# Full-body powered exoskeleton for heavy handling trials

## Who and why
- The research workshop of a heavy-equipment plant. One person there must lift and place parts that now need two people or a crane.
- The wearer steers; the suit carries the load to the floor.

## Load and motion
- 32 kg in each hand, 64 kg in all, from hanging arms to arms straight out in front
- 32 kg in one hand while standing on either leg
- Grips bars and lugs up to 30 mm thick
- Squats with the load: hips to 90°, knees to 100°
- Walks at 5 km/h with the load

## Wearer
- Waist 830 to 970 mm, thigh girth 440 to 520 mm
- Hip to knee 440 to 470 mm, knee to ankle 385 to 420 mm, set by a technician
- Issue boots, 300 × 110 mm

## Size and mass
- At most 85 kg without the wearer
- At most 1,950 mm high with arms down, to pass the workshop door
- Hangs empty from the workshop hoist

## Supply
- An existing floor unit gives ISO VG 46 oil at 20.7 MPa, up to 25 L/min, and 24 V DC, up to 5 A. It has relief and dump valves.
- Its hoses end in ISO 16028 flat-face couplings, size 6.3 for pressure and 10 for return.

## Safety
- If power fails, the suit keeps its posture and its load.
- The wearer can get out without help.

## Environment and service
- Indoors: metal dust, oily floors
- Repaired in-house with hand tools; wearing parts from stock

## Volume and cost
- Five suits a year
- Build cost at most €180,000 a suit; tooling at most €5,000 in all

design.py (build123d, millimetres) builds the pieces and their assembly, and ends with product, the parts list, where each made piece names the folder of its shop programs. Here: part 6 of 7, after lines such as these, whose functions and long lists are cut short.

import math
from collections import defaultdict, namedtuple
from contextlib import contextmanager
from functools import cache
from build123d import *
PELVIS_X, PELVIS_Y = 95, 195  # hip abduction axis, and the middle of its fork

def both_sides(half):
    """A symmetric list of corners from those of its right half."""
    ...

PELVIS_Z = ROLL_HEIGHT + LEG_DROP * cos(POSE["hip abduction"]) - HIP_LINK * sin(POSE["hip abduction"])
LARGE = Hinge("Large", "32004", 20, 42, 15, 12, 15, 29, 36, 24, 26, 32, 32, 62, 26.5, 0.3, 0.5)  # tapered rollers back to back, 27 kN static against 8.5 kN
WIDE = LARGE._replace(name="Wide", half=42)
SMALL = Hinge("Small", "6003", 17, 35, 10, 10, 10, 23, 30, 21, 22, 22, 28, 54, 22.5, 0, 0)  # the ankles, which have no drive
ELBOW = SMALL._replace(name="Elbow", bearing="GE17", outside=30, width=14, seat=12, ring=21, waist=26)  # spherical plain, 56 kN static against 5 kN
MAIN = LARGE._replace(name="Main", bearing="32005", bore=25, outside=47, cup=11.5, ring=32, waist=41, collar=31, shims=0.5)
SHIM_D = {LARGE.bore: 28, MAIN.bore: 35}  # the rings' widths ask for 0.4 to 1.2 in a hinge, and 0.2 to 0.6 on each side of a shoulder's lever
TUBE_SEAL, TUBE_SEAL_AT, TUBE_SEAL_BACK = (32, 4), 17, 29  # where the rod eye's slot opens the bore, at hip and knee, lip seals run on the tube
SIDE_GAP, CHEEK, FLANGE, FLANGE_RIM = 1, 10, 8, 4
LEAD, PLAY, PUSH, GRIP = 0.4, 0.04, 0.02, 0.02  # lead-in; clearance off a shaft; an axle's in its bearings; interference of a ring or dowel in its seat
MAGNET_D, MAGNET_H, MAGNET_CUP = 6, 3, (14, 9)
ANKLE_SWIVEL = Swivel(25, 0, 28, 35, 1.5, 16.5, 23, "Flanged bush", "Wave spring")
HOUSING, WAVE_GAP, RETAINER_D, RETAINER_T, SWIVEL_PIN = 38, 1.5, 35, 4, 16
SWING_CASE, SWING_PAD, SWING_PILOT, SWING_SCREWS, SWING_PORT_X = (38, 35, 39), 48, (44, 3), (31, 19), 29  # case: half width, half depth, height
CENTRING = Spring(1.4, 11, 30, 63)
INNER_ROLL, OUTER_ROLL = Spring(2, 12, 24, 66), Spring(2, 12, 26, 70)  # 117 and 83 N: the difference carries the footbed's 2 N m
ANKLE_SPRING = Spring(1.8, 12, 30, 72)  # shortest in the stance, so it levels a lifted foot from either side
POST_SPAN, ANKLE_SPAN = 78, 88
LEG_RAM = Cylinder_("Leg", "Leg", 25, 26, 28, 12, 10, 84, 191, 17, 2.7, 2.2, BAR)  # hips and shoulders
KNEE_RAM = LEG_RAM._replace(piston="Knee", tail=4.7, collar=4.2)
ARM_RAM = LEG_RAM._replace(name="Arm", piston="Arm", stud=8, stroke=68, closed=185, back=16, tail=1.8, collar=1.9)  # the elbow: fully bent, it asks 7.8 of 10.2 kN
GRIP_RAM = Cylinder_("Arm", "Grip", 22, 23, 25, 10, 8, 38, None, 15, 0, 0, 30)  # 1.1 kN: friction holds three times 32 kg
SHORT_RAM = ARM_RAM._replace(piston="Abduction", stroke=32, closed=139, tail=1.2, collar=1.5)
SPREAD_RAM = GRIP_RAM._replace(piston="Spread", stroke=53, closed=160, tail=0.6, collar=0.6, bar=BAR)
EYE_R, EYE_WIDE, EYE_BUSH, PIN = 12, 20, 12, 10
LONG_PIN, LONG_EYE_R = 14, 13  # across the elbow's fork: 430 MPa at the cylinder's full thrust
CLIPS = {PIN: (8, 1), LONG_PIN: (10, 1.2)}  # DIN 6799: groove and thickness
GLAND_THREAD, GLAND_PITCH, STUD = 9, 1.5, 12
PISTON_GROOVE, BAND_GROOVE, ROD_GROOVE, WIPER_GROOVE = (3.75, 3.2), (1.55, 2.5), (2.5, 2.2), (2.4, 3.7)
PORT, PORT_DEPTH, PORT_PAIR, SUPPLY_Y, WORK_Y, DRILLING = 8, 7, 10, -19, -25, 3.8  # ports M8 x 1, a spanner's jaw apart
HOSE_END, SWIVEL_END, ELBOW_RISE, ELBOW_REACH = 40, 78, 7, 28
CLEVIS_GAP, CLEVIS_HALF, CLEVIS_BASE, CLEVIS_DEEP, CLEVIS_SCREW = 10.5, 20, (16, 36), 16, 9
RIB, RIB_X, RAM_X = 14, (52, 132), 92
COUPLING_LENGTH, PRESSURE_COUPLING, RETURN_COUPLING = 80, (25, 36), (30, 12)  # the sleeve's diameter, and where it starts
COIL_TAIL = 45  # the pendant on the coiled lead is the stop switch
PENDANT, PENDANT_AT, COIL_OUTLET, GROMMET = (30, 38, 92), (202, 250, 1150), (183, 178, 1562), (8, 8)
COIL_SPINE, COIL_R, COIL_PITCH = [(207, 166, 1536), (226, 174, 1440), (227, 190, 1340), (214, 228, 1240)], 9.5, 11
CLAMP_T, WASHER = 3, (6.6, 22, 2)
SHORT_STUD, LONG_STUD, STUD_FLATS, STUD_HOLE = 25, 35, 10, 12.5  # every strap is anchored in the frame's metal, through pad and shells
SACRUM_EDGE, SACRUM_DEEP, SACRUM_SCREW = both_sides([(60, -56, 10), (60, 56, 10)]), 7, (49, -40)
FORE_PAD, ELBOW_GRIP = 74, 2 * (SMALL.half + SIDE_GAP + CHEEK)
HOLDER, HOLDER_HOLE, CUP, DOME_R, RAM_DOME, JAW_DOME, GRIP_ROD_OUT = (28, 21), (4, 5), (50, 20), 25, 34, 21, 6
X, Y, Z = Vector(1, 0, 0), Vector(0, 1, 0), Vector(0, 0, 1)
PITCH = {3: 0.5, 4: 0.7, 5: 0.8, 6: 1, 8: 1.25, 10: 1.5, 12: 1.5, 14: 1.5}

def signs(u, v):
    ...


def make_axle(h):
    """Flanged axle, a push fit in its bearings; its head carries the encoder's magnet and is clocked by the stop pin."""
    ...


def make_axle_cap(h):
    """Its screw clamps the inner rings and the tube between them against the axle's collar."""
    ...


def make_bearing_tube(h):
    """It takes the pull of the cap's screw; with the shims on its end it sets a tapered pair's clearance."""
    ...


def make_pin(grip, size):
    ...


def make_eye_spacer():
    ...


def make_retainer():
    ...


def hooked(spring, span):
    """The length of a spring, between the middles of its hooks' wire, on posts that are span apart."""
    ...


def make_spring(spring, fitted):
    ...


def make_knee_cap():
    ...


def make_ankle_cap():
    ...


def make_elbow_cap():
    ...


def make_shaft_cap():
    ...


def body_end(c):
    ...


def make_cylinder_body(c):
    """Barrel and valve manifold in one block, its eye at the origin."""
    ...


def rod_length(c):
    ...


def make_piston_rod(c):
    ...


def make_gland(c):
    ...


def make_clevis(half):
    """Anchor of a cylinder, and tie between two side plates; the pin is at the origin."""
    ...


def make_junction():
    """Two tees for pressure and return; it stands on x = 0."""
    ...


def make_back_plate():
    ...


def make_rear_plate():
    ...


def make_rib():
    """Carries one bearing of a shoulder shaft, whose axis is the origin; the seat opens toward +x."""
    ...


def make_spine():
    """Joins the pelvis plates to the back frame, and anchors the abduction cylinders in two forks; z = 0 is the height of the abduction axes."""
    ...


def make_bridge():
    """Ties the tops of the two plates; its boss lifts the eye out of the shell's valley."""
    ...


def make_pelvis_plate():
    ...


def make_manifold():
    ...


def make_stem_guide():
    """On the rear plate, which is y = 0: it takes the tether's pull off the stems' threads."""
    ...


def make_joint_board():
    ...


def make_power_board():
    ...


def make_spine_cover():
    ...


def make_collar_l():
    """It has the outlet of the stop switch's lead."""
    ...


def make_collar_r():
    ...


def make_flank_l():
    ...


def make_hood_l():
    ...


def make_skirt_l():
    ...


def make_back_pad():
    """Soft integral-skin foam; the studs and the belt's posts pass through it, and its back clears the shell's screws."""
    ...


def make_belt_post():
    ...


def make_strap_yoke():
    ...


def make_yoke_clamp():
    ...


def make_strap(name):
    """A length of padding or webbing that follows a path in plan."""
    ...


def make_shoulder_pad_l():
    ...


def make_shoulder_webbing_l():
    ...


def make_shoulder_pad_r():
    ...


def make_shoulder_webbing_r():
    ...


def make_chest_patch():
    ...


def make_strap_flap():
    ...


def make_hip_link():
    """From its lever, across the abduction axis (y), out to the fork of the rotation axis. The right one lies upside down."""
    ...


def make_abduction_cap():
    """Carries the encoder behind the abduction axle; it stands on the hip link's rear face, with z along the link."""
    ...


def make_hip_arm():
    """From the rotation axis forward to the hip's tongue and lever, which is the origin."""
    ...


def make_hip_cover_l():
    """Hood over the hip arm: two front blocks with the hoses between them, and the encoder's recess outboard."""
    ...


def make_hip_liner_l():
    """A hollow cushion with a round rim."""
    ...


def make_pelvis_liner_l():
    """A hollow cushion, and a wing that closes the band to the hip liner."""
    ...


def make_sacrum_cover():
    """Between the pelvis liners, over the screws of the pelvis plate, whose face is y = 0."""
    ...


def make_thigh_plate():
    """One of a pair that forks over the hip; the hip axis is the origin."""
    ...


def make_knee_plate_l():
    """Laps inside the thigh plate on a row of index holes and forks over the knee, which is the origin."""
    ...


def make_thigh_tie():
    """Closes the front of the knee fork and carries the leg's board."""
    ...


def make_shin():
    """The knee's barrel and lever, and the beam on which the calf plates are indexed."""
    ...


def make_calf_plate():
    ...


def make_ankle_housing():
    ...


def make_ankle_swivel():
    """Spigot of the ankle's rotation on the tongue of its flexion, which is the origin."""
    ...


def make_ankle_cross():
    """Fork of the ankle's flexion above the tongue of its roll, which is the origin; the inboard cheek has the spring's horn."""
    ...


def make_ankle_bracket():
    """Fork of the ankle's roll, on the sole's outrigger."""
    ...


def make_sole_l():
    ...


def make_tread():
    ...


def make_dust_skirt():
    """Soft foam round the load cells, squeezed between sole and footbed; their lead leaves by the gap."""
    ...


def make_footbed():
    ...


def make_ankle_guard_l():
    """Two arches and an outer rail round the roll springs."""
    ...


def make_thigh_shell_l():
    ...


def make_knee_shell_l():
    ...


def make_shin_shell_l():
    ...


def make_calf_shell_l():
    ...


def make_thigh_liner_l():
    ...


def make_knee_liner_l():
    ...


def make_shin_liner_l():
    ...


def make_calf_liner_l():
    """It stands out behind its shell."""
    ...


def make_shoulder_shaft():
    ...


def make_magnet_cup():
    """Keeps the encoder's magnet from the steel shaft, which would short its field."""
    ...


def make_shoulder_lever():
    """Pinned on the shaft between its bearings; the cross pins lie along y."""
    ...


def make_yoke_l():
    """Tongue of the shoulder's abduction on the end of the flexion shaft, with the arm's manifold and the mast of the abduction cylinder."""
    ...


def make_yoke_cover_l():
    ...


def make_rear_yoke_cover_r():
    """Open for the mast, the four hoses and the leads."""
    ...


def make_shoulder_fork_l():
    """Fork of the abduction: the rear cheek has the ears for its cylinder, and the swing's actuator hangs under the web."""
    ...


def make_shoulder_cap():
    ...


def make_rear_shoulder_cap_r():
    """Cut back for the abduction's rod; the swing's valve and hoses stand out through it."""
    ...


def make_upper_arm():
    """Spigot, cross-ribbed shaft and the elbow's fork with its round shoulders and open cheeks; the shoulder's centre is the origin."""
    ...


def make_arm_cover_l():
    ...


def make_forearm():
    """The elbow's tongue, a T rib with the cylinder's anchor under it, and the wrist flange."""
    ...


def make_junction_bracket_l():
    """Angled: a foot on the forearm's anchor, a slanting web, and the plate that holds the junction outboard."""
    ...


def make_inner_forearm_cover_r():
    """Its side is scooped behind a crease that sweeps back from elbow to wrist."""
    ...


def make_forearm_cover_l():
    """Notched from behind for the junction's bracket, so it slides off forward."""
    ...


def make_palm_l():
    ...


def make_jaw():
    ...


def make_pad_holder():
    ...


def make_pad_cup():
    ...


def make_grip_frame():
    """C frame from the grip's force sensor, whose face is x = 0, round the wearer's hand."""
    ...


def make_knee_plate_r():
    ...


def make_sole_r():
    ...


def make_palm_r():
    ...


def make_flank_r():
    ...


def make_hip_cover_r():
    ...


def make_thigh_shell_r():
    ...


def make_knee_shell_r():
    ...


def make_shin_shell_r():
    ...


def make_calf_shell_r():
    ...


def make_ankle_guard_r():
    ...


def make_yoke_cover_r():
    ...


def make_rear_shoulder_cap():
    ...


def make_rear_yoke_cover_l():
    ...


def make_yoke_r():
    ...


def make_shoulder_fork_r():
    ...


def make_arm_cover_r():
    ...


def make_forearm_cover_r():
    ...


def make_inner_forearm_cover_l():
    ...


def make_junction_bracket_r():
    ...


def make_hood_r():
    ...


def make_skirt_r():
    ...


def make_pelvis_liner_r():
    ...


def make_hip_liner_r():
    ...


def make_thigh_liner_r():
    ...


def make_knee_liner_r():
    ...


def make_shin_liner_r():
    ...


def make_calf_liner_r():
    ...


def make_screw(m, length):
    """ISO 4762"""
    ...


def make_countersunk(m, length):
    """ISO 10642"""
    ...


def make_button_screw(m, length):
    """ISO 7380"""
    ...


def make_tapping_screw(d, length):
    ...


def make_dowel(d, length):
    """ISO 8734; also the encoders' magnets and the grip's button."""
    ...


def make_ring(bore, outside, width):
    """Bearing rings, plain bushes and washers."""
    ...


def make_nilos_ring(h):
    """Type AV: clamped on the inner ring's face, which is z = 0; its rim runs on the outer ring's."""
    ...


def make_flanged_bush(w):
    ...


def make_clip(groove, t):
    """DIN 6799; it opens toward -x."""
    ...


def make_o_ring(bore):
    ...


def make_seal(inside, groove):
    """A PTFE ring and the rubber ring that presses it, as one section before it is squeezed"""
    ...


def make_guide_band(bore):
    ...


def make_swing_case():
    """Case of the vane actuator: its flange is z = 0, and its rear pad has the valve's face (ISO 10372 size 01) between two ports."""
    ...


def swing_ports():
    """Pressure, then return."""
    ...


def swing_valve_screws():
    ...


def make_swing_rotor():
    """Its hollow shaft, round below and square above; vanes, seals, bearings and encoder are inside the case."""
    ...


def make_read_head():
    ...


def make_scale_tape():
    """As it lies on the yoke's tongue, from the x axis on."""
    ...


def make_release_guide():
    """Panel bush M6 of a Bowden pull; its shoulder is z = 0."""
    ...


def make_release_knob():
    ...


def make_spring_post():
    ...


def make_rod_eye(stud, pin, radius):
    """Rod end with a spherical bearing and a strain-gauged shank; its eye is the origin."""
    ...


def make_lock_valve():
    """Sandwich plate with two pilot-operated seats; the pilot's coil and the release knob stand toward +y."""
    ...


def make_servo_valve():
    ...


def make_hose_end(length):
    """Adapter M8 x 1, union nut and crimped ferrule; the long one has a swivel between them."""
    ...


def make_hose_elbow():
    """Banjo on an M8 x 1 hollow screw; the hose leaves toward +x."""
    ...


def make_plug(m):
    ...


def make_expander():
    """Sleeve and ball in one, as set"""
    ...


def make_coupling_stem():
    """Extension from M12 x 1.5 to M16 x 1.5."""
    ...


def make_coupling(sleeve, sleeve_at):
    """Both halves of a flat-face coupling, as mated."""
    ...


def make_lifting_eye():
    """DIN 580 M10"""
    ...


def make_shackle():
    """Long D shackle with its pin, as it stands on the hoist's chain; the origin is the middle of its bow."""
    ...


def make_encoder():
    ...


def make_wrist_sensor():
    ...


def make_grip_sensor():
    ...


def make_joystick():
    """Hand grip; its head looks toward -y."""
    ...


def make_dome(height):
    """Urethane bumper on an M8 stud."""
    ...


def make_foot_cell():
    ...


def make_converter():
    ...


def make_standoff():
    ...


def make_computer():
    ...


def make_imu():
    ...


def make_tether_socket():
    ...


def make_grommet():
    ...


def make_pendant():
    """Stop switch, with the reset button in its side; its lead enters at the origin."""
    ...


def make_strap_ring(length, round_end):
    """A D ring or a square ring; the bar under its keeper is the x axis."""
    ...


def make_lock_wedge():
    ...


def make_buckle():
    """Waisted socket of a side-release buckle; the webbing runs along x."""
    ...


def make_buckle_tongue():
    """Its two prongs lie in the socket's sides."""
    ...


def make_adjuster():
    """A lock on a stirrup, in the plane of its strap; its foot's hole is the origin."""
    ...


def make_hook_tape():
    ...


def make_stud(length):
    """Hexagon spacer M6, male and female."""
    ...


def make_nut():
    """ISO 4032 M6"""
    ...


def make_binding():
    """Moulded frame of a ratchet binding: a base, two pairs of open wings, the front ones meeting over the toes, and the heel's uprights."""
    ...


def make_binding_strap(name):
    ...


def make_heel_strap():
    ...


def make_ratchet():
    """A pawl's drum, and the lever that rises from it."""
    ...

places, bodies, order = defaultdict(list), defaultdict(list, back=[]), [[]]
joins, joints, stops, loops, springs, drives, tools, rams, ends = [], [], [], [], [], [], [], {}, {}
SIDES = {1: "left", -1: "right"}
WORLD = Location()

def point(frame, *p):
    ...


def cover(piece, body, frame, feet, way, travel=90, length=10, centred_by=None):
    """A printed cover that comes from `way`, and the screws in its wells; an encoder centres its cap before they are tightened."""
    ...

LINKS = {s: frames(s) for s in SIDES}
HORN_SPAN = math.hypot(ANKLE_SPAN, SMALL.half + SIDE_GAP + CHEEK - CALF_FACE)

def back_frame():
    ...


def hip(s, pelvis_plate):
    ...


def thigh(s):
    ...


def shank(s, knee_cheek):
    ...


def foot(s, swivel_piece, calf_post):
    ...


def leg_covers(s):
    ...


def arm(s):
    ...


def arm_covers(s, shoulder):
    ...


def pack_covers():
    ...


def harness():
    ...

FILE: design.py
def build():
    pelvis_plate, shoulders = back_frame(), {}
    for s in SIDES:
        hip(s, pelvis_plate)
        foot(s, *shank(s, thigh(s)))
        shoulders[s] = arm(s)
    cover("Sacrum cover", "back", Pos(0, PELVIS_Y - LARGE.half - SIDE_GAP - CHEEK, PELVIS_Z), [(x, 0, z) for x, z in both_sides([SACRUM_SCREW])], -Y, 40)
    for s in SIDES:
        leg_covers(s)
        arm_covers(s, shoulders[s])
    pack_covers()
    harness()


# ================================================================ hoses and leads
HOSE, LOOP_HOSE, TETHER_HOSE, TETHER_CABLE, BUS, WIRE, BOWDEN = 7, 8, 15, 11, 4, 3, 4
FRONT_LOOP = [("back", 36, 299, 1624), ("back", 84, 295, 1703), ("yoke", -186, -78, 318), ("yoke", -119, -59, 310), ("yoke", -68, -27, 257)]
REAR_LOOP = [("back", 40, 324, 1614), ("back", 90, 322, 1686), ("yoke", -182, -45, 309), ("yoke", -117, -32, 298), ("yoke", -67, -5, 250)]
INNER_LOOP = [("hip link", 74, 99, 56), ("hip link", 119, 81, 94), ("hip link", 156, 36, 112), ("hip arm", 1, 195, 133)]
OUTER_LOOP = [("hip link", 85, 125, 45), ("hip link", 176, 50, 105), ("hip arm", 21, 199, 134)]
# An arm's BUS leaves the shoulder's barrel below, and crosses the elbow's axis outside the fork, where nothing can nip it;
# it and the swing's encoder lead each lie in a loose bow inside the pack, which pays out as the arm spreads
ARM_BUS = [("back", 187, 202, 1268), ("back", 194, 276, 1296), ("back", 191, 282, 1350), ("back", 203, 238, 1380),
           ("yoke", -108, 6, -26), ("yoke", -72, 14, -48), ("shoulder fork", -66, 13, -82),
           ("upper arm", -56, 7, -137), ("upper arm", -51, -3, -200), ("forearm", -46, 5, -32), ("forearm", -23, 21, -78), ("forearm", -30, 14, -155),
           ("forearm", -33, 13, -167)]
CELL_LEAD = [("hip abduction rod", 50, 226.5, 1054), ("hip abduction rod", 50, 223.5, 1028)]
SHOULDER_CELL_LEAD = [("back", 66, 202, 1314), ("shoulder rod", RAM_X - 7, 186, 1359)]


def flipped(way):
    return [(link, -x, y, z) for link, x, y, z in way]


# Each run: its two ends, its diameter, and its way as points (link, x, y, z)
LEFT_RUNS = [  # the right side's are their mirror image, in which pressure and return change places
    ("left yoke out P", "left forearm upper P", LOOP_HOSE, [("yoke", 221, 1, 42), ("upper arm", 218, -29, -118), ("upper arm", 163, -49, -202),
        ("forearm", 94, 10, -23)]),
    ("left yoke out T", "left forearm upper T", LOOP_HOSE, [("yoke", 210, 59, 55), ("upper arm", 200, 54, -107), ("upper arm", 154, 29, -157),
        ("forearm", 83, 37, -4)]),
    ("left yoke spread P", "left shoulder abduction banjo P", HOSE, [("yoke", 23, 51, 95), ("yoke", 22, 93, 87), ("yoke", 3, 106, 71)]),
    ("left yoke spread T", "left shoulder abduction banjo T", HOSE, [("yoke", 26, 116, 171), ("yoke", 25, 191, 103), ("yoke", -14, 98, 70)]),
    ("left yoke swing P", "left arm swing P", HOSE, [("yoke", 45, 60, 88), ("yoke", 43, 124, 35), ("shoulder fork", 30, 120, -49)]),
    ("left yoke swing T", "left arm swing T", HOSE, [("yoke", 28, 104, 54), ("shoulder fork", -18, 126, -42)]),
    ("left rib board valve 1", "left shoulder abduction valve", WIRE, [("back", 175, 191, 1328), ("back", 191, 241, 1389), ("yoke", -108, 26, -3),
        ("yoke", -89, 50, 13), ("yoke", -88, 86, 40), ("yoke", -56, 92, 96), ("yoke", -20, 78, 101)]),
    ("left rib board force 1", "left shoulder abduction cell", WIRE, [("back", 175, 192, 1321), ("back", 195, 240, 1382), ("yoke", -107, 24, -5),
        ("yoke", -91, 52, 3), ("yoke", -75, 86, 9)]),
    ("left rib board angle 1", "left shoulder abduction encoder", WIRE, [("back", 179, 195, 1314), ("back", 194, 240, 1378), ("yoke", -108, 23, -12),
        ("yoke", -88, 50, -3), ("yoke", -70, 96, -4), ("yoke", -9, 102, 4), ("shoulder fork", 36, 66, 1)]),
    ("left rib board valve 2", "left arm swing valve", WIRE, [("back", 169, 212, 1337), ("back", 185, 237, 1380), ("yoke", -108, 18, -18),
        ("yoke", -86, 50, -9), ("yoke", -68, 94, -16), ("shoulder fork", -14, 92, -16)]),
    ("left rib board angle 2", "left arm swing encoder", WIRE, [("back", 172, 214, 1288), ("back", 166, 258, 1312), ("back", 168, 256, 1358),
        ("back", 180, 228, 1392), ("yoke", -108, -2, -27), ("yoke", -76, 5, -38), ("yoke", -55, 6, -40)]),
    ("left hip upper P", "left hip end P", HOSE, [("hip arm", 0, 40, 62), ("hip arm", -8, -26, 82), ("thigh", -11, -70, 30)]),
    ("left hip upper T", "left hip end T", HOSE, [("hip arm", 20, 40, 62), ("hip arm", 14, -26, 82), ("thigh", 11, -70, 30)]),
    ("left hip side P", "left knee side P", HOSE, []),
    ("left hip side T", "left knee side T", HOSE, []),
    ("left forearm face P", "left elbow end P", HOSE, [("forearm", 97, 59, -267), ("forearm", 51, 82, -285)]),
    ("left forearm face T", "left elbow end T", HOSE, [("forearm", 93, 80, -270), ("forearm", 36, 91, -297)]),
    ("left forearm lower P", "left gripper P", HOSE, []),
    ("left forearm lower T", "left gripper T", HOSE, []),
    ("left leg board valve 1", "left knee valve", WIRE, [("thigh", 8, -48, -312), ("thigh", 20, -28, -291), ("thigh", 20, 23, -276), ("thigh", 25, 69, -258)]),
    ("left leg board valve 2", "left hip valve", WIRE, [("thigh", -10, -45, -320), ("thigh", -11, -41, -295), ("thigh", -2, -79, -203)]),
    ("left leg board force 1", "left knee cell", WIRE, [("thigh", 25, -49, -368), ("thigh", 28, -19, -411), ("thigh", 23, 58, -421)]),
    ("left leg board force 2", "left hip cell", WIRE, [("thigh", -16, -46, -327), ("thigh", -18, -40, -297), ("thigh", -59, -55, -160),
        ("thigh", -32, -53, -67), ("thigh", -6, -67, -9)]),
    ("left leg board angle 1", "left knee encoder", WIRE, [("thigh", 20, -47, -366), ("thigh", 23, -38, -394), ("thigh", 20, -14, -411),
        ("shank", 43, 62, 9), ("shank", 62, 43, 0)]),
    ("left leg board sensor 1", "left hip encoder", WIRE, [("thigh", 48, -53, -358), ("thigh", 27, -33, -302), ("thigh", 26, -46, -238),
        ("thigh", 40, -40, -104), ("thigh", 42, -41, -9), ("thigh", 25, -34, 15), ("hip arm", 42, 27, 39), ("hip arm", 71, 40, 1)]),
    ("left leg board angle 2", "left ankle encoder", WIRE, [("thigh", -24, -47, -384), ("thigh", -23, -26, -405), ("thigh", -21, 21, -419),
        ("shank", -7, 22, -147), ("shank", 4, 15, -253), ("ankle", 17, 40, 66), ("ankle", 51, 36, 2)]),
    ("left leg board sensor 2", "left foot converter", WIRE, [("thigh", -16, -44, -379), ("thigh", -19, -44, -388), ("thigh", -16, -23, -406),
        ("thigh", -25, 38, -420), ("shank", -19, 38, -50), ("shank", -10, 18, -259), ("shank", -19, 49, -322), ("foot", -67, 57, -11),
        ("foot", -76, 61, -41), ("foot", -94, 54, -43)]),
    ("left shoulder release", "left release knob", BOWDEN, [("back", 121, 275, 1357), ("back", 136, 283, 1363), ("back", 153, 333, 1363)]),
    *[(f"left foot cell {k}", f"left foot converter {k}", WIRE, []) for k in (1, 2, 3, 4)],
    ("left arm board angle 1", "left elbow encoder", WIRE, [("forearm", -24, -21, -194), ("forearm", -27, -15, -189), ("forearm", -26, -8, -181),
        ("forearm", 16, -6, -107), ("forearm", 23, 8, -105), ("forearm", 22, 27, -82)]),
    ("left arm board valve 1", "left gripper valve", WIRE, [("forearm", -26, -14, -246), ("forearm", -28, -24, -271)]),
    ("left arm board valve 2", "left elbow valve", WIRE, [("forearm", -11, 85, -205)]),
    ("left arm board force 2", "left grip button", WIRE, [("forearm", -30, -4, -192), ("forearm", -24, -6, -239), ("forearm", -49, -12, -297),
        ("forearm", -45, -26, -329), ("forearm", -57, -53, -323)]),
    ("left arm board bus 1", "left grip stop", WIRE, [("forearm", -32, -18, -239), ("forearm", -33, -15, -261), ("forearm", -54, -22, -296),
        ("forearm", -88, -36, -319)]),
    ("left arm board force 1", "left elbow cell", WIRE, [("forearm", -25, 40, -139), ("forearm", -27, 46, -112), ("forearm", -7, 72, -43)]),
    ("left arm board sensor 2", "left wrist sensor", WIRE, [("forearm", -28, 43, -241)]),
    ("left arm board angle 2", "left grip sensor", WIRE, [("forearm", -34, -10, -232), ("forearm", -34, 11, -280)]),
]
# Valves are not mirrored, so on the right the supply hoses cross at the manifold and pressure reaches every valve's P port.
SUPPLY_RUNS = [
    ("left arm supply P", "left yoke in P", LOOP_HOSE, [("back", 16, 317, 1500), *FRONT_LOOP]),
    ("left arm supply T", "left yoke in T", LOOP_HOSE, [("back", 16, 338, 1499), *REAR_LOOP]),
    ("right arm supply P", "right yoke in P", LOOP_HOSE, [("back", -24, 332, 1330), ("back", -24, 343, 1420), *flipped([("back", 16, 338, 1499), *REAR_LOOP])]),
    ("right arm supply T", "right yoke in T", LOOP_HOSE, [("back", -13, 328, 1340), *flipped([("back", 16, 317, 1500), *FRONT_LOOP])]),
    ("left shoulder supply P", "left shoulder side P", HOSE, [("back", 83, 333, 1295), ("back", 103, 325, 1320), ("back", 119, 297, 1322)]),
    ("left shoulder supply T", "left shoulder side T", HOSE, [("back", 56, 338, 1271), ("back", 64, 302, 1297)]),
    ("right shoulder supply P", "right shoulder side P", HOSE, [("back", -61, 310, 1285), ("back", -64, 300, 1296)]),
    ("right shoulder supply T", "right shoulder side T", HOSE, [("back", -88, 329, 1288), ("back", -117, 296, 1304)]),
    ("left pelvis supply P", "left hip abduction banjo P", HOSE, [("back", 149, 302, 1162), ("back", 138, 250, 1137)]),
    ("left pelvis supply T", "left hip abduction banjo T", HOSE, [("back", 155, 311, 1166), ("back", 152, 255, 1152), ("back", 128, 210, 1134)]),
    ("right pelvis supply P", "right hip abduction banjo P", HOSE, [("back", -152, 295, 1165), ("back", -149, 246, 1149), ("back", -126, 208, 1132)]),
    ("right pelvis supply T", "right hip abduction banjo T", HOSE, [("back", -156, 304, 1157), ("back", -140, 256, 1139)]),
    ("left leg supply P", "left hip face P", HOSE, [("back", 87, 316, 1080), *INNER_LOOP]),
    ("left leg supply T", "left hip face T", HOSE, [("back", 87, 339, 1076), *OUTER_LOOP]),
    ("right leg supply P", "right hip face P", HOSE, [("back", -88, 329, 1090), *flipped(OUTER_LOOP)]),
    ("right leg supply T", "right hip face T", HOSE, [("back", -74, 326, 1078), *flipped(INNER_LOOP)]),
]
SINGLE_RUNS = [
    ("power board left leg", "left leg board bus 2", BUS, [("back", 7, 352, 1311), ("back", 61, 360, 1187), ("back", 81, 341, 1109),
        ("hip link", 66, 89, 73), ("hip link", 132, 15, 61), ("hip arm", -27, 150, 45), ("hip arm", -26, 25, 53), ("hip arm", -27, -14, 62),
        ("thigh", -23, -52, 24), ("thigh", -25, -54, -24), ("thigh", -42, -40, -84), ("thigh", -32, -58, -113), ("thigh", -28, -39, -294),
        ("thigh", -12, -43, -380)]),
    ("power board left arm", "left rib board bus 1", BUS, [("back", -38, 341, 1460), ("back", 9, 347, 1468), ("back", 56, 338, 1464), ("back", 146, 316, 1445), ("back", 176, 280, 1330), ("back", 180, 210, 1244)]),
    ("power board right arm", "right rib board bus 2", BUS, [("back", -122, 340, 1452), ("back", -164, 313, 1434), ("back", -180, 260, 1330), ("back", -180, 210, 1244)]),
    ("left rib board bus 2", "left arm board bus 2", BUS, ARM_BUS),
    ("right rib board bus 1", "right arm board bus 1", BUS, flipped(ARM_BUS)),
    ("power board pelvis", "pelvis board bus 1", BUS, [("back", -131, 343, 1385), ("back", -172, 327, 1345)]),
    ("pelvis board bus 2", "right leg board bus 1", BUS, [("back", -174, 282, 1264), ("back", -159, 278, 1209), ("back", -119, 284, 1137),
        ("back", -92, 291, 1095), ("hip link", -54, 91, 76), ("hip link", -138, 19, 71), ("hip arm", 26, 150, 45), ("hip arm", 25, 27, 52),
        ("hip arm", 20, -17, 65), ("thigh", 25, -51, 26), ("thigh", 25, -54, -24), ("thigh", 42, -40, -84), ("thigh", 36, -58, -122),
        ("thigh", 27, -42, -273), ("thigh", 22, -39, -323), ("thigh", 14, -55, -358)]),
    ("inlet", "power board inlet", BUS, [("back", -5, 357, 1284), ("back", -60, 350, 1346)]),
    ("power board computer", "computer power", BUS, [("back", -44, 341, 1451), ("back", -15, 331, 1446)]),
    ("power board shoulders", "shoulder board bus 2", BUS, [("back", -62, 335, 1400), ("back", -55, 334, 1384)]),
    ("computer inertial", "inertial unit", WIRE, [("back", 12, 297, 1353), ("back", 19, 296, 1300)]),
    ("shoulder board valve 1", "left shoulder valve", WIRE, [("back", -76, 337, 1339), ("back", -55, 320, 1341), ("back", 19, 308, 1295),
        ("back", 54, 283, 1236)]),
    ("shoulder board valve 2", "right shoulder valve", WIRE, [("back", -100, 337, 1277), ("back", -97, 328, 1244)]),
    ("shoulder board force 1", "left shoulder cell", WIRE, [("back", -82, 334, 1348), ("back", -70, 331, 1343), ("back", -59, 323, 1344),
        ("back", 26, 304, 1324), ("back", 38, 240, 1300), *SHOULDER_CELL_LEAD]),
    ("shoulder board force 2", "right shoulder cell", WIRE, [("back", -61, 334, 1393), ("back", -63, 296, 1392), ("back", -64, 250, 1336),
        *flipped(SHOULDER_CELL_LEAD)]),
    ("shoulder board angle 1", "left shoulder encoder", WIRE, [("back", -71, 333, 1347), ("back", -59, 332, 1334)]),
    ("shoulder board angle 2", "right shoulder encoder", WIRE, [("back", -71, 333, 1380), ("back", -20, 301, 1376)]),
    ("pelvis board valve 1", "left hip abduction valve", WIRE, [("back", -164, 308, 1245), ("back", -134, 298, 1198), ("back", -81, 287, 1167),
        ("back", -1, 269, 1129), ("back", 71, 248, 1082), ("back", 96, 232, 1049), ("back", 110, 218, 1037)]),

    ("pelvis board valve 2", "right hip abduction valve", WIRE, [("back", -165, 288, 1244), ("back", -141, 291, 1193), ("back", -111, 276, 1140),
        ("back", -91, 258, 1095), ("back", -104, 238, 1050), ("back", -113, 220, 1037)]),
    ("pelvis board angle 1", "left hip abduction encoder", WIRE, [("back", -170, 301, 1252), ("back", -137, 295, 1182), ("back", -85, 293, 1149),
        ("back", -4, 278, 1124), ("back", 37, 272, 1102), ("back", 81, 262, 1035)]),
    ("pelvis board angle 2", "right hip abduction encoder", WIRE, [("back", -169, 284, 1244), ("back", -146, 283, 1187), ("back", -107, 278, 1128),
        ("back", -90, 273, 1091), ("back", -92, 264, 1038)]),
    ("pelvis board force 1", "left hip abduction cell", WIRE, [("back", -167, 305, 1245), ("back", -136, 295, 1190), ("back", -87, 283, 1150),
        ("back", -1, 260, 1121), ("back", 40, 243, 1088), *CELL_LEAD]),
    ("pelvis board force 2", "right hip abduction cell", WIRE, [("back", -165, 294, 1230), ("back", -143, 288, 1190), ("back", -96, 266, 1127),
        ("back", -68, 246, 1088), *flipped(CELL_LEAD)]),
]
STOP_RUN = ("power board stop", "grommet", WIRE, [("back", -9, 331, 1489), ("back", 93, 315, 1509), ("back", 111, 236, 1541)])
TETHER_RUNS = [
    ("tether P", TETHER_HOSE, [(-12, 345, 880), (10, 470, 470), (60, 640, 220), (110, 880, 70), (175, 1230, 8), (520, 1740, 8), (930, 2240, 8)]),
    ("tether T", TETHER_HOSE, [(18, 360, 860), (30, 440, 400), (50, 640, 90), (90, 980, 8), (340, 1470, 8), (600, 1780, 8), (960, 2210, 8)]),
    ("tether socket", TETHER_CABLE, [(44, 345, 870), (46, 430, 400), (66, 620, 84), (106, 960, 6), (356, 1456, 6), (616, 1768, 6), (976, 2196, 6)]),
]


def threaded(first, via, last, d):
    """A run from one end (body, point, the way it leaves) to another, smoothly through (body, point) between them."""
    line = [first[1], *[p for _, p in via], last[1]]
    chords = [q - p for p, q in zip(line, line[1:])]
    bends = [(u / u.length ** 2 + v / v.length ** 2).normalized() for u, v in zip(chords, chords[1:])]
    return {"d": d, "finish": "black rubber", "through": [list(first), *[[*stop, t] for stop, t in zip(via, bends)], [*last[:2], -last[2]]]}


def way_points(way, s):
    return [(link if link == "back" else f"{SIDES[s]} {link}", point(LINKS[s].get(link, WORLD), *p)) for link, *p in way]


def cable(start, end, d, way):
    return threaded(ends[start], way_points(way, -1 if end.startswith("right") else 1), ends[end], d)


def other_side(run):
    return run | {"through": [[body.replace("left", "right"), Vector(-p.X, p.Y, p.Z), Vector(-t.X, t.Y, t.Z)] for body, p, t in run["through"]]}


def coiled_lead():
    """From the power board out through the grommet, and in coils down the left side to the stop switch."""
    spine = Edge.make_spline([Vector(p) for p in COIL_SPINE])
    quarters = 4 * round(spine.length / COIL_PITCH)
    run = cable(*STOP_RUN)["through"] + [["back", Vector(COIL_OUTLET) + Vector(17, -3, -6), Vector(2, -1, -2).normalized()]]
    for k in range(quarters + 1):
        along = spine % (k / quarters)
        out = (X - along * along.X).normalized().rotate(Axis((0, 0, 0), along), 90 * k)
        run.append(["back", spine @ (k / quarters) + out * COIL_R, (along.cross(out) * (2 * math.pi * COIL_R) + along * COIL_PITCH).normalized()])
    return {"d": WIRE, "finish": "black rubber", "through": [*run, ["back", Vector(PENDANT_AT) + Z * COIL_TAIL, -Z], ["pendant", Vector(PENDANT_AT), -Z]]}


def tether(start, d, way):
    """It trails over the floor toward the power unit."""
    *via, last = [Vector(p) for p in way]
    return threaded(ends[start], [("back", p) for p in via], ("back", last, (via[-1] - last).normalized()), d)


def wiring():
    left = [cable(*run) for run in LEFT_RUNS]
    return [*left, *map(other_side, left), *[cable(*run) for run in SUPPLY_RUNS + SINGLE_RUNS], coiled_lead(), *[tether(*run) for run in TETHER_RUNS]]

# ================================================================ the product
ALLOY, BLACK_ALLOY = ("aluminium 7075-T6", "#b9b39c anodised aluminium"), ("aluminium 7075-T6", "#1d1e20 anodised aluminium")
STEEL, CHROMED, STAINLESS = ("alloy steel 42CrMo4", "nickel"), ("alloy steel 42CrMo4", "chrome"), ("stainless steel 304", "stainless steel")
BRONZE, BRASS, SPRING = ("phosphor bronze", "bronze"), ("brass C360", "brass"), ("spring steel", "zinc steel")
BLUE, RED, BLACK_NYLON, BLUE_ASA = ("PA12", "#17448f paint"), ("PA12", "#b0524e paint"), ("PA12", "black paint"), ("ASA", "#17448f paint")
WEBBING, PADDING = ("fabric", "#232326 fabric"), ("fabric", "#4a4a4e fabric")
RUBBER, FOAM, BOARD = ("rubber NBR", "#5d5848 rubber"), ("foam", "black foam"), ("FR4", "green")
SWING_UNIT = "hydraulic rotary vane actuator, two vanes, 9.6 cm3 a radian, 100 degrees, 21 MPa, hollow shaft 30 on its own bearings, with absolute encoder"
LIFTING_UNIT = "lifting point: eye bolt DIN 580 M10 with a captive long D shackle 8"
RELEASE_UNIT = "Bowden pull with a sprung knob, panel bush M6, stroke 6, with a cap for the holding valve's release"


def made(name, material, finish):
    return {"folder": name.lower().replace(" ", "_"), "material": material, "finish": finish}


def bought(what, material, finish, grams, *threads):
    return {"bought": what, "material": material, "finish": finish, "grams": grams, "threads": list(threads)}


def male(d, tip, pitch=None, root=0):
    return {"male": True, "d": d, "pitch": pitch or PITCH[d], "from": [0, 0, root], "to": [0, 0, tip]}


def female(d, mouth, way, depth, pitch=None):
    return {"male": False, "d": d, "pitch": pitch or PITCH[d], "from": Vector(mouth), "to": Vector(mouth) + way * depth}


def bore_thread(c):
    return {"threads": [female(c.gland, (0, 0, body_end(c)), -Z, GLAND_THREAD + 0.5, GLAND_PITCH)]}


def gland_thread(c):
    return {"threads": [male(c.gland, -GLAND_THREAD, GLAND_PITCH, -2.5)]}


def rod_thread(c):
    return {"threads": [male(c.stud, rod_length(c) + STUD, root=rod_length(c) + 2.5)]}


def swing_threads():
    return [*[female(6, (x, y, 0), -Z, 13) for x, y in signs(*SWING_SCREWS)], *[female(4, at, -Y, 9) for at in swing_valve_screws()],
            *[female(PORT, at, -Y, PORT_DEPTH, 1) for at in swing_ports()]]


def inside(end):
    """A point in the bore of a hose's fitting, just inside its mouth."""
    _, mouth, way = ends[end]
    return mouth - way * 2


def pose(**angles):
    return {f"{side} {name}".replace("_", " "): angle for name, angle in angles.items() for side in SIDES.values()}


def stride(lifted):
    angles = {"hip abduction": 10, "hip": 42, "knee": 56, "ankle": 4}
    return {f"{side} {name}": angle * (side == lifted) for side in SIDES.values() for name, angle in angles.items()}


if __name__ == "__main__":
    build()
    assembly = Compound(children=[
        *[at * make_spine() for at in places["Spine"]],  # Spine
        *[at * make_pelvis_plate() for at in places["Pelvis plate"]],  # Pelvis plate
        *[at * make_back_plate() for at in places["Back plate"]],  # Back plate
        *[at * make_rear_plate() for at in places["Rear plate"]],  # Rear plate
        *[at * make_rib() for at in places["Rib"]],  # Rib
        *[at * make_bridge() for at in places["Bridge"]],  # Bridge
        *[at * make_belt_post() for at in places["Belt post"]],  # Belt post
        *[at * make_hip_link() for at in places["Hip link"]],  # Hip link
        *[at * make_hip_arm() for at in places["Hip arm"]],  # Hip arm
        *[at * make_thigh_plate() for at in places["Thigh plate"]],  # Thigh plate
        *[at * make_thigh_tie() for at in places["Thigh tie"]],  # Thigh tie
        *[at * make_shin() for at in places["Shin"]],  # Shin
        *[at * make_calf_plate() for at in places["Calf plate"]],  # Calf plate
        *[at * make_ankle_housing() for at in places["Ankle housing"]],  # Ankle housing
        *[at * make_ankle_swivel() for at in places["Ankle swivel"]],  # Ankle swivel
        *[at * make_ankle_cross() for at in places["Ankle cross"]],  # Ankle cross
        *[at * make_ankle_bracket() for at in places["Ankle bracket"]],  # Ankle bracket
        *[at * make_footbed() for at in places["Footbed"]],  # Footbed
        *[at * make_shoulder_lever() for at in places["Shoulder lever"]],  # Shoulder lever
        *[at * make_yoke_l() for at in places["Yoke L"]],  # Yoke L
        *[at * make_yoke_r() for at in places["Yoke R"]],  # Yoke R
        *[at * make_shoulder_fork_l() for at in places["Shoulder fork L"]],  # Shoulder fork L
        *[at * make_shoulder_fork_r() for at in places["Shoulder fork R"]],  # Shoulder fork R
        *[at * make_upper_arm() for at in places["Upper arm"]],  # Upper arm
        *[at * make_forearm() for at in places["Forearm"]],  # Forearm
        *[at * make_knee_plate_l() for at in places["Knee plate L"]],  # Knee plate L
        *[at * make_knee_plate_r() for at in places["Knee plate R"]],  # Knee plate R
        *[at * make_sole_l() for at in places["Sole L"]],  # Sole L
        *[at * make_sole_r() for at in places["Sole R"]],  # Sole R
        *[at * make_palm_l() for at in places["Palm L"]],  # Palm L
        *[at * make_palm_r() for at in places["Palm R"]],  # Palm R
        *[at * make_manifold() for at in places["Manifold"]],  # Manifold
        *[at * make_stem_guide() for at in places["Stem guide"]],  # Stem guide
        *[at * make_junction() for at in places["Junction"]],  # Junction
        *[at * make_junction_bracket_l() for at in places["Junction bracket L"]],  # Junction bracket L
        *[at * make_junction_bracket_r() for at in places["Junction bracket R"]],  # Junction bracket R
        *[at * make_jaw() for at in places["Jaw"]],  # Jaw
        *[at * make_grip_frame() for at in places["Grip frame"]],  # Grip frame
        *[at * make_pad_cup() for at in places["Pad cup"]],  # Pad cup
        *[at * make_clevis(WIDE.half + SIDE_GAP) for at in places["Hip clevis"]],  # Hip clevis
        *[at * make_clevis(LARGE.half + SIDE_GAP) for at in places["Clevis"]],  # Clevis
        *[at * make_axle(WIDE) for at in places["Wide axle"]],  # Wide axle
        *[at * make_axle(LARGE) for at in places["Large axle"]],  # Large axle
        *[at * make_axle(SMALL) for at in places["Small axle"]],  # Small axle
        *[at * make_axle_cap(LARGE) for at in places["Large axle cap"]],  # Large axle cap
        *[at * make_axle_cap(SMALL) for at in places["Small axle cap"]],  # Small axle cap
        *[at * make_bearing_tube(WIDE) for at in places["Wide tube"]],  # Wide tube
        *[at * make_bearing_tube(LARGE) for at in places["Large tube"]],  # Large tube
        *[at * make_bearing_tube(SMALL) for at in places["Small tube"]],  # Small tube
        *[at * make_bearing_tube(ELBOW) for at in places["Elbow tube"]],  # Elbow tube
        *[at * make_shoulder_shaft() for at in places["Shoulder shaft"]],  # Shoulder shaft
        *[at * make_magnet_cup() for at in places["Magnet cup"]],  # Magnet cup
        *[at * make_pin(2 * CLEVIS_HALF, PIN) for at in places["Clevis pin"]],  # Clevis pin
        *[at * make_pin(ELBOW_GRIP, LONG_PIN) for at in places["Elbow pin"]],  # Elbow pin
        *[at * make_eye_spacer() for at in places["Eye spacer"]],  # Eye spacer
        *[at * make_retainer() for at in places["Retainer"]],  # Retainer
        *[at * make_pad_holder() for at in places["Pad holder"]],  # Pad holder
        *[at * make_cylinder_body(LEG_RAM) for at in places["Leg cylinder"]],  # Leg cylinder
        *[at * make_gland(LEG_RAM) for at in places["Leg gland"]],  # Leg gland
        *[at * make_cylinder_body(ARM_RAM) for at in places["Arm cylinder"]],  # Arm cylinder
        *[at * make_gland(GRIP_RAM) for at in places["Arm gland"]],  # Arm gland
        *[at * make_cylinder_body(SHORT_RAM) for at in places["Abduction cylinder"]],  # Abduction cylinder
        *[at * make_cylinder_body(SPREAD_RAM) for at in places["Spread cylinder"]],  # Spread cylinder
        *[at * make_piston_rod(LEG_RAM) for at in places["Leg piston rod"]],  # Leg piston rod
        *[at * make_piston_rod(KNEE_RAM) for at in places["Knee piston rod"]],  # Knee piston rod
        *[at * make_piston_rod(ARM_RAM) for at in places["Arm piston rod"]],  # Arm piston rod
        *[at * make_piston_rod(GRIP_RAM) for at in places["Grip piston rod"]],  # Grip piston rod
        *[at * make_piston_rod(SHORT_RAM) for at in places["Abduction piston rod"]],  # Abduction piston rod
        *[at * make_piston_rod(SPREAD_RAM) for at in places["Spread piston rod"]],  # Spread piston rod
        *[at * make_spring(CENTRING, hooked(CENTRING, POST_SPAN)) for at in places["Centring spring"]],  # Centring spring
        *[at * make_spring(INNER_ROLL, hooked(INNER_ROLL, POST_SPAN)) for at in places["Inner roll spring"]],  # Inner roll spring
        *[at * make_spring(OUTER_ROLL, hooked(OUTER_ROLL, POST_SPAN)) for at in places["Outer roll spring"]],  # Outer roll spring
        *[at * make_spring(ANKLE_SPRING, hooked(ANKLE_SPRING, HORN_SPAN)) for at in places["Ankle spring"]],  # Ankle spring
        *[at * make_collar_l() for at in places["Collar L"]],  # Collar L
        *[at * make_collar_r() for at in places["Collar R"]],  # Collar R
        *[at * make_flank_l() for at in places["Flank L"]],  # Flank L
        *[at * make_flank_r() for at in places["Flank R"]],  # Flank R
        *[at * make_hip_cover_l() for at in places["Hip cover L"]],  # Hip cover L
        *[at * make_hip_cover_r() for at in places["Hip cover R"]],  # Hip cover R
        *[at * make_thigh_shell_l() for at in places["Thigh shell L"]],  # Thigh shell L
        *[at * make_thigh_shell_r() for at in places["Thigh shell R"]],  # Thigh shell R
        *[at * make_knee_shell_l() for at in places["Knee shell L"]],  # Knee shell L
        *[at * make_knee_shell_r() for at in places["Knee shell R"]],  # Knee shell R
        *[at * make_shin_shell_l() for at in places["Shin shell L"]],  # Shin shell L
        *[at * make_shin_shell_r() for at in places["Shin shell R"]],  # Shin shell R
        *[at * make_calf_shell_l() for at in places["Calf shell L"]],  # Calf shell L
        *[at * make_calf_shell_r() for at in places["Calf shell R"]],  # Calf shell R
        *[at * make_ankle_guard_l() for at in places["Ankle guard L"]],  # Ankle guard L
        *[at * make_ankle_guard_r() for at in places["Ankle guard R"]],  # Ankle guard R
        *[at * make_yoke_cover_l() for at in places["Yoke cover L"]],  # Yoke cover L
        *[at * make_yoke_cover_r() for at in places["Yoke cover R"]],  # Yoke cover R
        *[at * make_rear_yoke_cover_l() for at in places["Rear yoke cover L"]],  # Rear yoke cover L
        *[at * make_rear_yoke_cover_r() for at in places["Rear yoke cover R"]],  # Rear yoke cover R
        *[at * make_arm_cover_l() for at in places["Arm cover L"]],  # Arm cover L
        *[at * make_arm_cover_r() for at in places["Arm cover R"]],  # Arm cover R
        *[at * make_forearm_cover_l() for at in places["Forearm cover L"]],  # Forearm cover L
        *[at * make_forearm_cover_r() for at in places["Forearm cover R"]],  # Forearm cover R
        *[at * make_inner_forearm_cover_l() for at in places["Inner forearm cover L"]],  # Inner forearm cover L
        *[at * make_inner_forearm_cover_r() for at in places["Inner forearm cover R"]],  # Inner forearm cover R
        *[at * make_hood_l() for at in places["Hood L"]],  # Hood L
        *[at * make_hood_r() for at in places["Hood R"]],  # Hood R
        *[at * make_skirt_l() for at in places["Skirt L"]],  # Skirt L
        *[at * make_skirt_r() for at in places["Skirt R"]],  # Skirt R
        *[at * make_pelvis_liner_l() for at in places["Pelvis liner L"]],  # Pelvis liner L
        *[at * make_pelvis_liner_r() for at in places["Pelvis liner R"]],  # Pelvis liner R
        *[at * make_sacrum_cover() for at in places["Sacrum cover"]],  # Sacrum cover
        *[at * make_hip_liner_l() for at in places["Hip liner L"]],  # Hip liner L
        *[at * make_hip_liner_r() for at in places["Hip liner R"]],  # Hip liner R
        *[at * make_thigh_liner_l() for at in places["Thigh liner L"]],  # Thigh liner L
        *[at * make_thigh_liner_r() for at in places["Thigh liner R"]],  # Thigh liner R
        *[at * make_knee_liner_l() for at in places["Knee liner L"]],  # Knee liner L
        *[at * make_knee_liner_r() for at in places["Knee liner R"]],  # Knee liner R
        *[at * make_shin_liner_l() for at in places["Shin liner L"]],  # Shin liner L
        *[at * make_shin_liner_r() for at in places["Shin liner R"]],  # Shin liner R
        *[at * make_calf_liner_l() for at in places["Calf liner L"]],  # Calf liner L
        *[at * make_calf_liner_r() for at in places["Calf liner R"]],  # Calf liner R
        *[at * make_spine_cover() for at in places["Spine cover"]],  # Spine cover
        *[at * make_knee_cap() for at in places["Knee cap"]],  # Knee cap
        *[at * make_ankle_cap() for at in places["Ankle cap"]],  # Ankle cap
        *[at * make_shoulder_cap() for at in places["Shoulder cap"]],  # Shoulder cap
        *[at * make_rear_shoulder_cap() for at in places["Rear shoulder cap"]],  # Rear shoulder cap
        *[at * make_rear_shoulder_cap_r() for at in places["Rear shoulder cap R"]],  # Rear shoulder cap R
        *[at * make_elbow_cap() for at in places["Elbow cap"]],  # Elbow cap
        *[at * make_shaft_cap() for at in places["Shaft cap"]],  # Shaft cap
        *[at * make_abduction_cap() for at in places["Abduction cap"]],  # Abduction cap
        *[at * make_back_pad() for at in places["Back pad"]],  # Back pad
        *[at * make_strap_yoke() for at in places["Strap yoke"]],  # Strap yoke
        *[at * make_yoke_clamp() for at in places["Yoke clamp"]],  # Yoke clamp
        *[at * make_chest_patch() for at in places["Chest patch"]],  # Chest patch
        *[at * make_strap_flap() for at in places["Strap flap"]],  # Strap flap
        *[at * make_shoulder_pad_l() for at in places["Shoulder pad L"]],  # Shoulder pad L
        *[at * make_shoulder_pad_r() for at in places["Shoulder pad R"]],  # Shoulder pad R
        *[at * make_strap("Shoulder cushion") for at in places["Shoulder cushion"]],  # Shoulder cushion
        *[at * make_shoulder_webbing_l() for at in places["Shoulder webbing L"]],  # Shoulder webbing L
        *[at * make_shoulder_webbing_r() for at in places["Shoulder webbing R"]],  # Shoulder webbing R
        *[at * make_strap("Side strap") for at in places["Side strap"]],  # Side strap
        *[at * make_strap("Waist belt") for at in places["Waist belt"]],  # Waist belt
        *[at * make_strap("Crotch strap") for at in places["Crotch strap"]],  # Crotch strap
        *[at * make_strap("Strap tail") for at in places["Strap tail"]],  # Strap tail
        *[at * make_strap("Thigh strap") for at in places["Thigh strap"]],  # Thigh strap
        *[at * make_strap("Keeper") for at in places["Keeper"]],  # Keeper
        *[at * make_tread() for at in places["Tread"]],  # Tread
        *[at * make_dust_skirt() for at in places["Dust skirt"]],  # Dust skirt
        *[at * make_joint_board() for at in places["Joint board"]],  # Joint board
        *[at * make_power_board() for at in places["Power board"]],  # Power board
        *[at * make_ring(SMALL.bore, SMALL.ring, SMALL.width) for at in places["Inner ring 6003"]],  # Inner ring 6003
        *[at * make_ring(SMALL.ring, SMALL.outside, SMALL.width) for at in places["Outer ring 6003"]],  # Outer ring 6003
        *[at * make_ring(LARGE.bore, LARGE.ring, LARGE.width) for at in places["Inner ring 32004"]],  # Inner ring 32004
        *[at * make_ring(LARGE.ring, LARGE.outside, LARGE.cup) for at in places["Outer ring 32004"]],  # Outer ring 32004
        *[at * make_ring(MAIN.bore, MAIN.ring, MAIN.width) for at in places["Inner ring 32005"]],  # Inner ring 32005
        *[at * make_ring(MAIN.ring, MAIN.outside, MAIN.cup) for at in places["Outer ring 32005"]],  # Outer ring 32005
        *[at * make_ring(ELBOW.bore, ELBOW.ring, ELBOW.width) for at in places["Inner ring GE17"]],  # Inner ring GE17
        *[at * make_ring(ELBOW.ring, ELBOW.outside, ELBOW.cup) for at in places["Outer ring GE17"]],  # Outer ring GE17
        *[at * make_nilos_ring(LARGE) for at in places["Nilos ring 32004"]],  # Nilos ring 32004
        *[at * make_nilos_ring(MAIN) for at in places["Nilos ring 32005"]],  # Nilos ring 32005
        *[at * make_ring(MAIN.collar + 0.4, MAIN.outside - 0.1, MAIN.shield) for at in places["Nilos back ring 32005"]],  # Nilos back ring 32005
        *[at * make_ring(LARGE.bore, SHIM_D[LARGE.bore], LARGE.shims) for at in places["Shim pack 20"]],  # Shim pack 20
        *[at * make_ring(MAIN.bore + GRIP + PLAY, SHIM_D[MAIN.bore], MAIN.shims) for at in places["Shim pack 25"]],  # Shim pack 25
        *[at * make_ring(LARGE.tube, *TUBE_SEAL) for at in places["Tube seal"]],  # Tube seal
        *[at * make_dowel(6, 20) for at in places["Dowel 6x20"]],  # Dowel 6x20
        *[at * make_dowel(6, 16) for at in places["Dowel 6x16"]],  # Dowel 6x16
        *[at * make_dowel(4, 16) for at in places["Dowel 4x16"]],  # Dowel 4x16
        *[at * make_dowel(8, 20) for at in places["Dowel 8x20"]],  # Dowel 8x20
        *[at * make_dowel(8, 45) for at in places["Dowel 8x45"]],  # Dowel 8x45
        *[at * make_dowel(8, 65) for at in places["Dowel 8x65"]],  # Dowel 8x65
        *[at * make_dowel(PIN, 2 * CLEVIS_HALF) for at in places["Dowel 10x40"]],  # Dowel 10x40
        *[at * make_dowel(MAGNET_D, MAGNET_H) for at in places["Magnet"]],  # Magnet
        *[at * make_clip(*CLIPS[PIN]) for at in places["Clip"]],  # Clip
        *[at * make_clip(*CLIPS[LONG_PIN]) for at in places["Elbow clip"]],  # Elbow clip
        *[at * make_o_ring(22) for at in places["O-ring 22"]],  # O-ring 22
        *[at * make_o_ring(19) for at in places["O-ring 19"]],  # O-ring 19
        *[at * make_seal(LEG_RAM.bore - 2 * PISTON_GROOVE[0], PISTON_GROOVE) for at in places["Piston seal 25"]],  # Piston seal 25
        *[at * make_guide_band(LEG_RAM.bore) for at in places["Guide band 25"]],  # Guide band 25
        *[at * make_seal(LEG_RAM.rod, ROD_GROOVE) for at in places["Rod seal 12"]],  # Rod seal 12
        *[at * make_seal(LEG_RAM.rod, WIPER_GROOVE) for at in places["Wiper 12"]],  # Wiper 12
        *[at * make_seal(GRIP_RAM.bore - 2 * PISTON_GROOVE[0], PISTON_GROOVE) for at in places["Piston seal 22"]],  # Piston seal 22
        *[at * make_guide_band(GRIP_RAM.bore) for at in places["Guide band 22"]],  # Guide band 22
        *[at * make_seal(GRIP_RAM.rod, ROD_GROOVE) for at in places["Rod seal 10"]],  # Rod seal 10
        *[at * make_seal(GRIP_RAM.rod, WIPER_GROOVE) for at in places["Wiper 10"]],  # Wiper 10
        *[at * make_ring(PIN, EYE_BUSH, EYE_WIDE) for at in places["Eye bush"]],  # Eye bush
        *[at * make_flanged_bush(ANKLE_SWIVEL) for at in places["Flanged bush"]],  # Flanged bush
        *[at * make_ring(26, 34, WAVE_GAP) for at in places["Wave spring"]],  # Wave spring
        *[at * make_swing_case() for at in places["Swing case"]],  # Swing case
        *[at * make_swing_rotor() for at in places["Swing rotor"]],  # Swing rotor
        *[at * make_release_guide() for at in places["Release guide"]],  # Release guide
        *[at * make_release_knob() for at in places["Release knob"]],  # Release knob
        *[at * make_expander() for at in places["Feed plug"]],  # Feed plug
        *[at * make_plug(PORT) for at in places["Port plug"]],  # Port plug
        *[at * make_plug(12) for at in places["Gallery plug"]],  # Gallery plug
        *[at * make_hose_end(HOSE_END) for at in places["Hose end"]],  # Hose end
        *[at * make_hose_end(SWIVEL_END) for at in places["Hose swivel"]],  # Hose swivel
        *[at * make_hose_elbow() for at in places["Hose elbow"]],  # Hose elbow
        *[at * make_coupling_stem() for at in places["Coupling stem"]],  # Coupling stem
        *[at * make_coupling(*PRESSURE_COUPLING) for at in places["Coupling"]],  # Coupling
        *[at * make_coupling(*RETURN_COUPLING) for at in places["Return coupling"]],  # Return coupling
        *[at * make_servo_valve() for at in places["Servo valve"]],  # Servo valve
        *[at * make_lock_valve() for at in places["Lock valve"]],  # Lock valve
        *[at * make_servo_valve() for at in places["Grip valve"]],  # Grip valve
        *[at * make_lock_valve() for at in places["Grip lock valve"]],  # Grip lock valve
        *[at * make_ring(*WASHER) for at in places["Strap washer"]],  # Strap washer
        *[at * make_rod_eye(LEG_RAM.stud, PIN, EYE_R - 0.5) for at in places["Leg rod eye"]],  # Leg rod eye
        *[at * make_rod_eye(ARM_RAM.stud, LONG_PIN, LONG_EYE_R) for at in places["Arm rod eye"]],  # Arm rod eye
        *[at * make_rod_eye(SHORT_RAM.stud, PIN, EYE_R - 0.5) for at in places["Abduction rod eye"]],  # Abduction rod eye
        *[at * make_spring_post() for at in places["Spring post"]],  # Spring post
        *[at * make_encoder() for at in places["Encoder"]],  # Encoder
        *[at * make_read_head() for at in places["Read head"]],  # Read head
        *[at * make_scale_tape() for at in places["Scale tape"]],  # Scale tape
        *[at * make_wrist_sensor() for at in places["Wrist sensor"]],  # Wrist sensor
        *[at * make_grip_sensor() for at in places["Grip sensor"]],  # Grip sensor
        *[at * make_foot_cell() for at in places["Foot cell"]],  # Foot cell
        *[at * make_converter() for at in places["Foot converter"]],  # Foot converter
        *[at * make_joystick() for at in places["Joystick"]],  # Joystick
        *[at * make_dowel(15, 7) for at in places["Grip button"]],  # Grip button
        *[at * make_dome(RAM_DOME) for at in places["Ram dome"]],  # Ram dome
        *[at * make_dome(JAW_DOME) for at in places["Jaw dome"]],  # Jaw dome
        *[at * make_standoff() for at in places["Standoff"]],  # Standoff
        *[at * make_stud(SHORT_STUD) for at in places["Short stud"]],  # Short stud
        *[at * make_stud(LONG_STUD) for at in places["Long stud"]],  # Long stud
        *[at * make_computer() for at in places["Computer"]],  # Computer
        *[at * make_imu() for at in places["Inertial unit"]],  # Inertial unit
        *[at * make_tether_socket() for at in places["Tether socket"]],  # Tether socket
        *[at * make_grommet() for at in places["Grommet"]],  # Grommet
        *[at * make_pendant() for at in places["Pendant"]],  # Pendant
        *[at * make_lifting_eye() for at in places["Lifting eye"]],  # Lifting eye
        *[at * make_shackle() for at in places["Shackle"]],  # Shackle
        *[at * make_strap_ring(46, 25) for at in places["D ring"]],  # D ring
        *[at * make_strap_ring(23, 6) for at in places["Square ring"]],  # Square ring
        *[at * make_buckle() for at in places["Belt buckle"]],  # Belt buckle
        *[at * make_buckle_tongue() for at in places["Belt buckle tongue"]],  # Belt buckle tongue
        *[at * make_lock_wedge() for at in places["Belt buckle wedge"]],  # Belt buckle wedge
        *[at * make_buckle() for at in places["Crotch buckle"]],  # Crotch buckle
        *[at * make_buckle_tongue() for at in places["Crotch buckle tongue"]],  # Crotch buckle tongue
        *[at * make_lock_wedge() for at in places["Crotch buckle wedge"]],  # Crotch buckle wedge
        *[at * make_adjuster() for at in places["Adjuster"]],  # Adjuster
        *[at * make_lock_wedge() for at in places["Adjuster wedge"]],  # Adjuster wedge
        *[at * make_hook_tape() for at in places["Hook tape"]],  # Hook tape
        *[at * make_binding() for at in places["Binding"]],  # Binding
        *[at * make_binding_strap("Instep strap") for at in places["Instep strap"]],  # Instep strap
        *[at * make_binding_strap("Ankle strap") for at in places["Ankle strap"]],  # Ankle strap
        *[at * make_heel_strap() for at in places["Heel strap"]],  # Heel strap
        *[at * make_ratchet() for at in places["Ratchet"]],  # Ratchet
        *[at * make_countersunk(5, 12) for at in places["Countersunk screw M5x12"]],  # Countersunk screw M5x12
        *[at * make_countersunk(5, 14) for at in places["Countersunk screw M5x14"]],  # Countersunk screw M5x14
        *[at * make_countersunk(6, 14) for at in places["Countersunk screw M6x14"]],  # Countersunk screw M6x14
        *[at * make_countersunk(6, 16) for at in places["Countersunk screw M6x16"]],  # Countersunk screw M6x16
        *[at * make_countersunk(6, 20) for at in places["Countersunk screw M6x20"]],  # Countersunk screw M6x20
        *[at * make_button_screw(6, 16) for at in places["Button screw M6x16"]],  # Button screw M6x16
        *[at * make_screw(3, 5) for at in places["Screw M3x5"]],  # Screw M3x5
        *[at * make_screw(3, 8) for at in places["Screw M3x8"]],  # Screw M3x8
        *[at * make_screw(3, 16) for at in places["Screw M3x16"]],  # Screw M3x16
        *[at * make_screw(4, 8) for at in places["Screw M4x8"]],  # Screw M4x8
        *[at * make_screw(4, 10) for at in places["Screw M4x10"]],  # Screw M4x10
        *[at * make_screw(4, 12) for at in places["Screw M4x12"]],  # Screw M4x12
        *[at * make_screw(4, 16) for at in places["Screw M4x16"]],  # Screw M4x16
        *[at * make_screw(4, 30) for at in places["Screw M4x30"]],  # Screw M4x30
        *[at * make_screw(4, 35) for at in places["Screw M4x35"]],  # Screw M4x35
        *[at * make_screw(5, 16) for at in places["Screw M5x16"]],  # Screw M5x16
        *[at * make_screw(5, 20) for at in places["Screw M5x20"]],  # Screw M5x20
        *[at * make_screw(5, 50) for at in places["Screw M5x50"]],  # Screw M5x50
        *[at * make_screw(6, 14) for at in places["Screw M6x14"]],  # Screw M6x14
        *[at * make_screw(6, 16) for at in places["Screw M6x16"]],  # Screw M6x16
        *[at * make_screw(6, 20) for at in places["Screw M6x20"]],  # Screw M6x20
        *[at * make_screw(6, 25) for at in places["Screw M6x25"]],  # Screw M6x25
        *[at * make_screw(6, 40) for at in places["Screw M6x40"]],  # Screw M6x40
        *[at * make_screw(8, 16) for at in places["Screw M8x16"]],  # Screw M8x16
        *[at * make_screw(8, 20) for at in places["Screw M8x20"]],  # Screw M8x20
        *[at * make_screw(8, 30) for at in places["Screw M8x30"]],  # Screw M8x30
        *[at * make_nut() for at in places["Nut M6"]],  # Nut M6
        *[at * make_tapping_screw(2.9, 9.5) for at in places["Tapping screw 2.9x9.5"]],  # Tapping screw 2.9x9.5
    ])
    product = {
        "name": "Full-body hydraulic exoskeleton",
        "yearly": 5,
        "pieces": {
            "Spine": made("Spine", *ALLOY),
            "Pelvis plate": made("Pelvis plate", *ALLOY),
            "Back plate": made("Back plate", *ALLOY),
